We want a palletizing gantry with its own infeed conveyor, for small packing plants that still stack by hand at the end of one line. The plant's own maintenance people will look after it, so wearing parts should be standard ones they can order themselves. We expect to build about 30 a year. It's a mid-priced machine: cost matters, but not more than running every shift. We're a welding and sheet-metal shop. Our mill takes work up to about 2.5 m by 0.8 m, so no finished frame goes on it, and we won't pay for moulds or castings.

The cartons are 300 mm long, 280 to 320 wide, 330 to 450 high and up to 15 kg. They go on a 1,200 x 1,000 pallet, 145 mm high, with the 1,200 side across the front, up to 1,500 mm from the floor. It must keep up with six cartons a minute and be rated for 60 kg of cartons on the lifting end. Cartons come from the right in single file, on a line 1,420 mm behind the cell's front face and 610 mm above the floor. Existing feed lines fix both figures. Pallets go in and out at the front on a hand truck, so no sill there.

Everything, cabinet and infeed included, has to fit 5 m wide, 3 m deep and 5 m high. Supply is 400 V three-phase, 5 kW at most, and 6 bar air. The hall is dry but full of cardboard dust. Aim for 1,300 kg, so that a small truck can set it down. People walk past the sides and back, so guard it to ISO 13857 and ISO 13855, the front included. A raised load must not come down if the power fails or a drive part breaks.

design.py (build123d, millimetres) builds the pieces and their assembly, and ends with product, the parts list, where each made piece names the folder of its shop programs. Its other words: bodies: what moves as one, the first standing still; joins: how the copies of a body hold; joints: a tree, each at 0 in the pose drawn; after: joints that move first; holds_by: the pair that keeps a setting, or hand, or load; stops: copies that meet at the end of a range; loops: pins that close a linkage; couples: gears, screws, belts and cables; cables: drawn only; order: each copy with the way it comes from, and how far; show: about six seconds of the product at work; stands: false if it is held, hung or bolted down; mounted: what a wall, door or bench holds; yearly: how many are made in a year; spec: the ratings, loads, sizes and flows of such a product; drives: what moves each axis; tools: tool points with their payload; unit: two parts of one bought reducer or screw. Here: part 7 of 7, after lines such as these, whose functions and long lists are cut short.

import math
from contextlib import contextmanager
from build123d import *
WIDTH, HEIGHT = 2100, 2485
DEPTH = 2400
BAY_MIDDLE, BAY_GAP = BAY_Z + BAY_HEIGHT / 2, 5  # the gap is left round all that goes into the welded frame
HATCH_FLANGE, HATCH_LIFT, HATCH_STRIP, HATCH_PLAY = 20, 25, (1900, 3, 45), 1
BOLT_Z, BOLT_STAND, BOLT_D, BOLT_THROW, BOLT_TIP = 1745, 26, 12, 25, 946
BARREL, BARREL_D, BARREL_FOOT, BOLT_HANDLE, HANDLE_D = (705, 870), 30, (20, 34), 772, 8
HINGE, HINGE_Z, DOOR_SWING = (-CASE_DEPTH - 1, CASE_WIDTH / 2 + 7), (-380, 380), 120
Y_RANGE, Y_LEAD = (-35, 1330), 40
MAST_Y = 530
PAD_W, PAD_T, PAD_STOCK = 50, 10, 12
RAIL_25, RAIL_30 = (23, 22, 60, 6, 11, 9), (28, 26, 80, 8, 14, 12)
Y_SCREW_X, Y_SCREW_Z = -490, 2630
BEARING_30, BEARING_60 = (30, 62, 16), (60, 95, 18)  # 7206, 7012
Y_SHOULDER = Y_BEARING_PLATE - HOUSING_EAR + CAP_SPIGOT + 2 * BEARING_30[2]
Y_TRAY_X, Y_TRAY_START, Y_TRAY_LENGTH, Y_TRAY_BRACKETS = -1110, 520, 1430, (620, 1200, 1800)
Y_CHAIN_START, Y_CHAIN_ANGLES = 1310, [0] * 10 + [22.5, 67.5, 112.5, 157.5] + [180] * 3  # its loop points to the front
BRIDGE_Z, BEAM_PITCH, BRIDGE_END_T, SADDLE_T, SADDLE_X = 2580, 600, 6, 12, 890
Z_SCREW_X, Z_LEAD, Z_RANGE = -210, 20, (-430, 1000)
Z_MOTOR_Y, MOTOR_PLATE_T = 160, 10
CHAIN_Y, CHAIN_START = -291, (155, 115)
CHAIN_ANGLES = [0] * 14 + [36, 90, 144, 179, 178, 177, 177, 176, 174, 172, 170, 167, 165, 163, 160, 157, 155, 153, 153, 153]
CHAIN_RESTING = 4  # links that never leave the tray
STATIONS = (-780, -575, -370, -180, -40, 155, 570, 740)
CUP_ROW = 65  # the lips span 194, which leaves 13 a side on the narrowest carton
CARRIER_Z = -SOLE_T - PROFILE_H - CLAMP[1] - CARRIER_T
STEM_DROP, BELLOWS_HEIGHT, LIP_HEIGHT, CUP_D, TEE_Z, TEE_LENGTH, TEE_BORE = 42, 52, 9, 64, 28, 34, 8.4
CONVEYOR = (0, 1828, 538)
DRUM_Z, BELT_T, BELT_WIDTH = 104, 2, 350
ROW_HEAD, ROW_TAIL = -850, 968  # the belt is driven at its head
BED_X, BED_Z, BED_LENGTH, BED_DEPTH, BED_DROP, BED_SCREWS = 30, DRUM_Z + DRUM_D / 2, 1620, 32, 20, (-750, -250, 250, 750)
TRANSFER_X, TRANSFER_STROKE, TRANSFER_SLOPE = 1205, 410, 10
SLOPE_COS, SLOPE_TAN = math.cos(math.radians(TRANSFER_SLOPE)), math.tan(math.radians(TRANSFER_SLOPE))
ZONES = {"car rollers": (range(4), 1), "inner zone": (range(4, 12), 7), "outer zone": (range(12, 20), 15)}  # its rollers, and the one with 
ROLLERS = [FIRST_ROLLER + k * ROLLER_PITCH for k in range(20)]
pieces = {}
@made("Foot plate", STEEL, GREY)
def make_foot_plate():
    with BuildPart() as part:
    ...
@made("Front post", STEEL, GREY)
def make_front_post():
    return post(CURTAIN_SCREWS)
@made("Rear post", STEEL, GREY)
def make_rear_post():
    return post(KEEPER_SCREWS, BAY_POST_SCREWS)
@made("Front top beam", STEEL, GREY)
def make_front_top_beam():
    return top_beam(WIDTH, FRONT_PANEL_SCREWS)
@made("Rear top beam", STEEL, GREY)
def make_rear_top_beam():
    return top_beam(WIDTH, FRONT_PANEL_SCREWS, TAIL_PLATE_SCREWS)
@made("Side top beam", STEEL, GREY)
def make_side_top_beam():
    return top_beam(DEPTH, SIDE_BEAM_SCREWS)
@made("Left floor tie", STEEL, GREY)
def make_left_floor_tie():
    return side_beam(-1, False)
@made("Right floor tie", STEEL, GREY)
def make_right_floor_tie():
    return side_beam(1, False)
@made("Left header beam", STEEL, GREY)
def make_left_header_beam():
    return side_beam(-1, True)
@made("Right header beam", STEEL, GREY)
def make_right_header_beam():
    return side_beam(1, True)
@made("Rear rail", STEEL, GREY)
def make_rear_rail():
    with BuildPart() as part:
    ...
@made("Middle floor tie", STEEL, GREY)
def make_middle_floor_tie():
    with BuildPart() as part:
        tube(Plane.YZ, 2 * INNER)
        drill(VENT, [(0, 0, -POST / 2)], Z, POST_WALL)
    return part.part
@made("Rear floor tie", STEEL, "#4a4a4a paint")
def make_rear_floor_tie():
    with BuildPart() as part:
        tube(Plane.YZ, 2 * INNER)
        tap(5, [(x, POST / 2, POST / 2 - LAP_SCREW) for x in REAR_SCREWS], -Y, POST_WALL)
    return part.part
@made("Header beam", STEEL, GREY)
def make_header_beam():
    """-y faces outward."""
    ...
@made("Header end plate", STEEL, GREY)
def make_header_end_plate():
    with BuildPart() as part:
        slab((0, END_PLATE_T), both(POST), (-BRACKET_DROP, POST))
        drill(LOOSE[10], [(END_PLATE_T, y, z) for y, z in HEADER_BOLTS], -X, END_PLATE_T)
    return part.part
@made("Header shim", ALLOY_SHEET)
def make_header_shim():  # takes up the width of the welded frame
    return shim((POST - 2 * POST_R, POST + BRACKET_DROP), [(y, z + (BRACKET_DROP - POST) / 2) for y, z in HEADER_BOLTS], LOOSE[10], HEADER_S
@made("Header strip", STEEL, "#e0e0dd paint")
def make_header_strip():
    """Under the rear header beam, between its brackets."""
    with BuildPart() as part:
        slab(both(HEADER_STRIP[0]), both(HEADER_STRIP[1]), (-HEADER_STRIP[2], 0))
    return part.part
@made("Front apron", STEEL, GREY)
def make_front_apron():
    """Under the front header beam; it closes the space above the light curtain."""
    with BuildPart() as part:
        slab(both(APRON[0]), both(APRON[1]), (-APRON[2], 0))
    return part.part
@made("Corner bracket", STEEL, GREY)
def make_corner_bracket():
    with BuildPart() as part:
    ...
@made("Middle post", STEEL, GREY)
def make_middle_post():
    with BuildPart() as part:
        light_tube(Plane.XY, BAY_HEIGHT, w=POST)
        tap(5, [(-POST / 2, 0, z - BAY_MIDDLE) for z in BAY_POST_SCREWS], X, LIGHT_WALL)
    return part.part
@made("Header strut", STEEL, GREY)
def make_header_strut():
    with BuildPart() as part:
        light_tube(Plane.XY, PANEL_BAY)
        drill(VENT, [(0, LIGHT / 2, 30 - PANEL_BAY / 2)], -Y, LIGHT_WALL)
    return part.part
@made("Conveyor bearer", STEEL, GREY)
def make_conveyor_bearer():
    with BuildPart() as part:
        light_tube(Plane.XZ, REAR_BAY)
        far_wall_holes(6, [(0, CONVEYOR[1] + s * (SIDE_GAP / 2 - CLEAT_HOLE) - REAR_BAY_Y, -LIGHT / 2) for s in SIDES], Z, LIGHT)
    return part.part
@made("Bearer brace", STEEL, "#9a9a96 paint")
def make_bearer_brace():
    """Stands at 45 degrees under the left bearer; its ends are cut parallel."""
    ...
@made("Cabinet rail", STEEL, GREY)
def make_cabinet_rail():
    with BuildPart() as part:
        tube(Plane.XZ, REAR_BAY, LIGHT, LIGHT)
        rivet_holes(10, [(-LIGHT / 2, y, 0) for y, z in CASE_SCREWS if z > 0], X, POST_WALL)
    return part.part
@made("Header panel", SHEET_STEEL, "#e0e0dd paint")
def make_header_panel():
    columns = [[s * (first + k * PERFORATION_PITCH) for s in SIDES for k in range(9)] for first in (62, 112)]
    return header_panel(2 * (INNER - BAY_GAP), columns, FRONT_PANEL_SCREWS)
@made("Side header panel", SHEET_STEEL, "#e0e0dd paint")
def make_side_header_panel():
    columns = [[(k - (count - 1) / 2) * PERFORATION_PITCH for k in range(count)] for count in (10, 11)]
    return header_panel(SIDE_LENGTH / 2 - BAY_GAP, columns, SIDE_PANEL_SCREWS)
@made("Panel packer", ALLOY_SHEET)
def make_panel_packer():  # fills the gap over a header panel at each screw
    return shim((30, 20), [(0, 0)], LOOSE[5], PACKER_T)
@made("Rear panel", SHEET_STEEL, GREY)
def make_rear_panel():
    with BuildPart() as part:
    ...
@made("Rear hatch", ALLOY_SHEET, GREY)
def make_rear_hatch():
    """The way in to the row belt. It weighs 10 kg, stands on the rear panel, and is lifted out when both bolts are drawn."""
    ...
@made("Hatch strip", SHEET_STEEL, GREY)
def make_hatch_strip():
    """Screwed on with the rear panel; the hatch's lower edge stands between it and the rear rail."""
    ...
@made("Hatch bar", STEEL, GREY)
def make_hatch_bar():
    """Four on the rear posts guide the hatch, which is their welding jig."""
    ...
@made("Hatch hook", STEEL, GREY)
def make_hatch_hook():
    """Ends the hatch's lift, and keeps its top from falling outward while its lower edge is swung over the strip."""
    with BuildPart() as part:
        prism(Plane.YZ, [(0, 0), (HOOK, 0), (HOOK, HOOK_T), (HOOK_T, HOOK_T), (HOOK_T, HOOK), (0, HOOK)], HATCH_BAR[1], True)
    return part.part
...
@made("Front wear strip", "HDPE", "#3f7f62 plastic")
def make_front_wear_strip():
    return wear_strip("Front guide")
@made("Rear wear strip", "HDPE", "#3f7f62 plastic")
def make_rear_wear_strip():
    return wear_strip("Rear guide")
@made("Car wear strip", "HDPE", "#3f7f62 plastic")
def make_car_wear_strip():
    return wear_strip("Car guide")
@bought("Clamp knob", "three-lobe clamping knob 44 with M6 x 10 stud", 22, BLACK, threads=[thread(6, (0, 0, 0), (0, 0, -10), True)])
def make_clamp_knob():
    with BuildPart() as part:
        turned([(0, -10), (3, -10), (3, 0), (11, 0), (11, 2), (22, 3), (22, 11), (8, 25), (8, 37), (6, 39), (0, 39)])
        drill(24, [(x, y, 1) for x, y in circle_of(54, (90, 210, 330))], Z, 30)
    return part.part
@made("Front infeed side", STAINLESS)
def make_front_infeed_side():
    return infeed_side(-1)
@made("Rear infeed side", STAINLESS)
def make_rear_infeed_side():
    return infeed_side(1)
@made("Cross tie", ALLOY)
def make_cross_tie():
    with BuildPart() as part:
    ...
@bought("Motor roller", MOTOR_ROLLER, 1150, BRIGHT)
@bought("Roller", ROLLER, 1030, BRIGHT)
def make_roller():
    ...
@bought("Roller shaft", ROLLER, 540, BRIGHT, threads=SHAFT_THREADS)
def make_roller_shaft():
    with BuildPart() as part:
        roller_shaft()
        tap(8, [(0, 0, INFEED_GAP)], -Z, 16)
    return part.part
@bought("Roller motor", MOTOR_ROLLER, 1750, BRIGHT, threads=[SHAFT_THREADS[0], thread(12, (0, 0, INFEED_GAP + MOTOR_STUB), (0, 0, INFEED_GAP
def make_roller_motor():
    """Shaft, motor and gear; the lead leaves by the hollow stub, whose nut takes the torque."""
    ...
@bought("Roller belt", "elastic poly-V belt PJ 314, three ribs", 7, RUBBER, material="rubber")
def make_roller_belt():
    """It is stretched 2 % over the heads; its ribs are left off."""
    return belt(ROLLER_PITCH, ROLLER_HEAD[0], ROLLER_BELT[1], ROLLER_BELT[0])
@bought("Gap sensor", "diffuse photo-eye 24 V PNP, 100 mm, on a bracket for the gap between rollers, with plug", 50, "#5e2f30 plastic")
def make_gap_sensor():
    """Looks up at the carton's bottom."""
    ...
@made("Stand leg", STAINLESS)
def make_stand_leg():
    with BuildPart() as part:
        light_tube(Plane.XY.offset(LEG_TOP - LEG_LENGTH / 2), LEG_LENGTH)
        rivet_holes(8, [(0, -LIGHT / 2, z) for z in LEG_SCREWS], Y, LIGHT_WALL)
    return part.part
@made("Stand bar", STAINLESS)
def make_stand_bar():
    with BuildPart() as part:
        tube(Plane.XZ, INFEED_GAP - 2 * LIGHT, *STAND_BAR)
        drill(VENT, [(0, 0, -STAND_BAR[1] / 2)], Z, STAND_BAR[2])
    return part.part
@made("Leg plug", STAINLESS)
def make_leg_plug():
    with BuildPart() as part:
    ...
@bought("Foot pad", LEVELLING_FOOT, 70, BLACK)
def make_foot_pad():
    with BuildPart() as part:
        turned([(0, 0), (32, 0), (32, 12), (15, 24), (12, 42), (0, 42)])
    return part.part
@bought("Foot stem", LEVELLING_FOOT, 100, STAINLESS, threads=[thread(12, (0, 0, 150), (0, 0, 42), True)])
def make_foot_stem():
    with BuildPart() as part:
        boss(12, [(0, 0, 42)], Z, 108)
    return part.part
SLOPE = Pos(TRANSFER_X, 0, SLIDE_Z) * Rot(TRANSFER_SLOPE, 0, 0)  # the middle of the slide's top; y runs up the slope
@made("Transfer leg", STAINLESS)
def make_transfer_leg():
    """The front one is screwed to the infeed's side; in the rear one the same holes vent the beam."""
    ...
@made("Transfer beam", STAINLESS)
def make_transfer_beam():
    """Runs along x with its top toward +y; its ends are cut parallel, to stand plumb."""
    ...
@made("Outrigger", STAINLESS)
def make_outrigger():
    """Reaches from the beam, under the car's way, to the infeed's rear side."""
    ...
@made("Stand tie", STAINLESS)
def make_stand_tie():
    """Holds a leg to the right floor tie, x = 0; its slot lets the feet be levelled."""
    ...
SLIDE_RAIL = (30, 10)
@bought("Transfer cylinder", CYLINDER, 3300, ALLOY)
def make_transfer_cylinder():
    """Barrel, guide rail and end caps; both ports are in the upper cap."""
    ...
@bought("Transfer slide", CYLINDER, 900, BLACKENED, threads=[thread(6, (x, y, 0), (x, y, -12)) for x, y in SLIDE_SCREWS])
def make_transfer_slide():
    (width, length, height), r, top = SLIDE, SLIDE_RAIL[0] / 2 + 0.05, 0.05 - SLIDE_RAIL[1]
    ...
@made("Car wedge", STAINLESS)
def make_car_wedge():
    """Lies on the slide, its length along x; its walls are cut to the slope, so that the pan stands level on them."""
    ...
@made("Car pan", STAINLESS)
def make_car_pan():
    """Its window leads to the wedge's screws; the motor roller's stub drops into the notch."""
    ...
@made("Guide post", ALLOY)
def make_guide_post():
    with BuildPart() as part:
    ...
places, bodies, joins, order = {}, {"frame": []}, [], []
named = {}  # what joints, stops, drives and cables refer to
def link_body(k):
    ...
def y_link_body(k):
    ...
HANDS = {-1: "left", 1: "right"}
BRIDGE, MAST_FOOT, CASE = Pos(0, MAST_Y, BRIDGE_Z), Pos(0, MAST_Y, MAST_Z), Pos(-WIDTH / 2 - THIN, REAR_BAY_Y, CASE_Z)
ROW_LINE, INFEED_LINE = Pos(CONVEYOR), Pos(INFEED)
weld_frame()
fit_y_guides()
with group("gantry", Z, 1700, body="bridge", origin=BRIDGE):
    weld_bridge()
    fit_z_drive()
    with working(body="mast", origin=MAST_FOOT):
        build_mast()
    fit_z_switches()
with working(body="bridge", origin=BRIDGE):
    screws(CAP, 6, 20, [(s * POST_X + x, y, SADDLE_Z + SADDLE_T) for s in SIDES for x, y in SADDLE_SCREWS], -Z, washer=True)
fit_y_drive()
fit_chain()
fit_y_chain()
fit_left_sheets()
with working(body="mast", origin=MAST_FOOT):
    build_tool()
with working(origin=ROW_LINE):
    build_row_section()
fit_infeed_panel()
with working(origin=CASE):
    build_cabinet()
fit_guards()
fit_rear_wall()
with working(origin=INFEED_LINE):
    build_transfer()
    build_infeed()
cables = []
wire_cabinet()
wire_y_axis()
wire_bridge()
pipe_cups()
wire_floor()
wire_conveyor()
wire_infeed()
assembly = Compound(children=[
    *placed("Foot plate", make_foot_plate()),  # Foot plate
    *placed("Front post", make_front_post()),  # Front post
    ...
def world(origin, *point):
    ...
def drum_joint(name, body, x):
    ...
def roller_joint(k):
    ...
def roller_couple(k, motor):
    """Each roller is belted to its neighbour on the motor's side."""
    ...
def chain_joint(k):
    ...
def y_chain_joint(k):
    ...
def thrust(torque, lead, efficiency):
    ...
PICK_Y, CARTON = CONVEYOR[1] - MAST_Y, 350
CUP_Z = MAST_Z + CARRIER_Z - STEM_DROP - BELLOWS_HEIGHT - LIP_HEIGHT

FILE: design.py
PICK_Z = CONVEYOR[2] + BED_Z + BELT_T + CARTON - CUP_Z

product = {
    "name": "Carton palletizing gantry with infeed conveyor",
    "yearly": 30,

    "pieces": pieces,
    "bodies": bodies,
    "joins": joins,
    "joints": [
        {"name": "Y", "type": "slide", "on": "frame", "moves": "bridge", "at": [0, MAST_Y, HEIGHT + PAD_T + RAIL_25[1]], "axis": [0, 1, 0], "range": Y_RANGE},
        {"name": "Z", "type": "slide", "on": "bridge", "moves": "mast", "at": [0, MAST_Y, BRIDGE_Z], "axis": [0, 0, 1], "range": Z_RANGE},
        drum_joint("conveyor", "head drum", ROW_HEAD),
        {"name": "transfer", "type": "slide", "on": "frame", "moves": "car", "at": world(INFEED_LINE * SLOPE, 0, 0, -SLIDE_RAIL[1]), "axis": [0, SLOPE_COS, SLOPE_COS * SLOPE_TAN], "range": [0, TRANSFER_STROKE]},
        *[roller_joint(k) for k in range(len(ROLLERS))],
        {"name": "Y rotor", "type": "hinge", "on": "frame", "moves": "Y rotor", "at": [Y_SCREW_X, Y_SHOULDER, Y_SCREW_Z], "axis": [0, 1, 0]},
        {"name": "Z spindle", "type": "hinge", "on": "bridge", "moves": "Z spindle", "at": world(BRIDGE, Z_SCREW_X, 0, -BEARING_60[2]), "axis": [0, 0, 1]},
        {"name": "Z rotor", "type": "hinge", "on": "bridge", "moves": "Z rotor", "at": world(BRIDGE, Z_SCREW_X, Z_MOTOR_Y, -30), "axis": [0, 0, 1]},
        drum_joint("tail drum", "tail drum", ROW_TAIL),
        {"name": "hatch", "type": "slide", "on": "frame", "moves": "hatch", "at": [0, DEPTH, BAY_MIDDLE], "axis": [0, 0, 1], "range": [0, HATCH_LIFT], "holds_by": "hand",
         "after": {f"{hand} bolt": BOLT_THROW for hand in HANDS.values()}},
        *[{"name": f"{hand} bolt", "type": "slide", "on": "hatch", "moves": f"{hand} bolt", "at": [s * BOLT_HANDLE, DEPTH - BOLT_STAND, BOLT_Z], "axis": [-s, 0, 0], "range": [0, BOLT_THROW]} for s, hand in HANDS.items()],
        {"name": "cabinet door", "type": "hinge", "on": "frame", "moves": "cabinet door", "at": world(CASE, *HINGE, 0), "axis": [0, 0, -1], "range": [0, DOOR_SWING]},
        *[chain_joint(k) for k in range(CHAIN_RESTING, len(CHAIN_ANGLES))],
        *[y_chain_joint(k) for k in range(1, len(Y_CHAIN_ANGLES))],
    ],
    "loops": [
        {"between": [link_body(len(CHAIN_ANGLES) - 1), "mast"], "at": world(MAST_FOOT, CHAIN_TOP[0], CHAIN_Y, CHAIN_TOP[1]), "axis": [0, 1, 0]},
        {"between": [y_link_body(len(Y_CHAIN_ANGLES) - 1), "bridge"], "at": [Y_TRAY_X, *Y_CHAIN_PINS[-1]], "axis": [1, 0, 0]},
    ],
    "stops": [
        *[{"joint": "Y", "at": at, "between": [named["lug"], named["Y buffer", k]]} for k, at in enumerate(Y_RANGE)],
        *[{"joint": "Z", "at": at, "between": [named["Z stop", k], named["Z buffer", k]]} for k, at in enumerate(Z_RANGE)],
        *[{"joint": "transfer", "at": at, "between": named["cylinder"][::-1]} for at in (0, TRANSFER_STROKE)],
        *[{"joint": f"{hand} bolt", "at": at, "between": named[hand, "bolt"][::-1]} for hand in HANDS.values() for at in (0, BOLT_THROW)],
        {"joint": "hatch", "at": 0, "between": ["Rear hatch-1", "Rear panel-1"]},
        {"joint": "hatch", "at": HATCH_LIFT, "between": ["Rear hatch-1", "Hatch hook-1"]},
    ],
    "couples": [
        {"follows": "Y rotor", "drive": "Y", "ratio": -360 / Y_LEAD, "between": ["Y screw-1", "Y nut-1"], "unit": True},
        {"follows": "Z spindle", "drive": "Z", "ratio": -360 / Z_LEAD, "between": ["Z nut-1", "Z screw-1"], "unit": True},
        {"follows": "Z rotor", "drive": "Z spindle", "between": ["Motor pulley-1", "Spindle pulley-1"], "belt": "Z belt-1"},
        {"follows": "tail drum", "drive": "conveyor", "between": [named["tail drum"], named["head drum"]], "belt": "Row belt-1"},
        *[roller_couple(k, motor) for rollers, motor in ZONES.values() for k in sorted(rollers, key=lambda k: abs(k - motor))[1:]],
    ],
    "drives": [
        {"joint": "Y", "by": ["Y motor-1", "Y motor shaft-1"], "rated": thrust(7.2, Y_LEAD, 0.9), "peak": thrust(21.5, Y_LEAD, 0.9), "speed": 1000, "brake": True},
        {"joint": "Z", "by": ["Z motor-1", "Z motor shaft-1"], "rated": thrust(9.5, Z_LEAD, 0.87), "peak": thrust(28.5, Z_LEAD, 0.87), "speed": 500, "brake": True},
        {"joint": "conveyor", "by": ["Gearmotor-1", "Gearmotor output-1"], "rated": 39, "peak": 58, "speed": 420, "brake": False},
        {"joint": "transfer", "by": named["cylinder"], "rated": 125, "peak": 147, "speed": 300, "brake": False},
        *[{"joint": zone, "by": named["roller", motor], "rated": 2.4, "peak": 4.8, "speed": 570, "brake": False} for zone, (_, motor) in ZONES.items()],
    ],
    "tools": [{"on": "Mast sole-1", "at": [0, MAST_Y, CUP_Z], "payload_kg": 60}],  # four cartons of 15 kg; at 0.6 bar of vacuum the sixteen cups hold 1900 N
    "stands": False,
    "mounted": [f"Foot plate-{k + 1}" for k in range(len(places["Foot plate"]))],  # anchored to the floor
    "cables": cables,
    "order": order,
    "show": [
        {"move": {"Z": 450, "transfer": TRANSFER_STROKE, "inner zone": 400, "outer zone": 400}, "seconds": 1.4},
        {"move": {"Y": PICK_Y, "car rollers": 760, "conveyor": 580}, "seconds": 1.5},
        {"move": {"Z": PICK_Z}, "seconds": 0.7},
        {"move": {"Z": 950, "transfer": 0}, "seconds": 1.5},
        {"move": {"Y": 330, "car rollers": 1520, "inner zone": 1160, "outer zone": 1160}, "seconds": 1.4},
        {"move": {"Z": 145 + 3 * CARTON - CUP_Z}, "seconds": 1.2},
    ],
    "spec": {
        "grams": 1300000, "volts": 400, "watts": 5000,
        "loads": [{"on": "Mast sole-1", "newtons": 720, "way": [0, 0, -1]}],
        "flows": [{"of": "air", "bar": 0.7, "in": [STATIONS[0], MAST_Y - CUP_ROW, CUP_Z + 5], "out": world(MAST_FOOT, STATIONS[0] + 14, -CUP_ROW, CARRIER_Z + TEE_Z), "bore": 4}],
    },
}
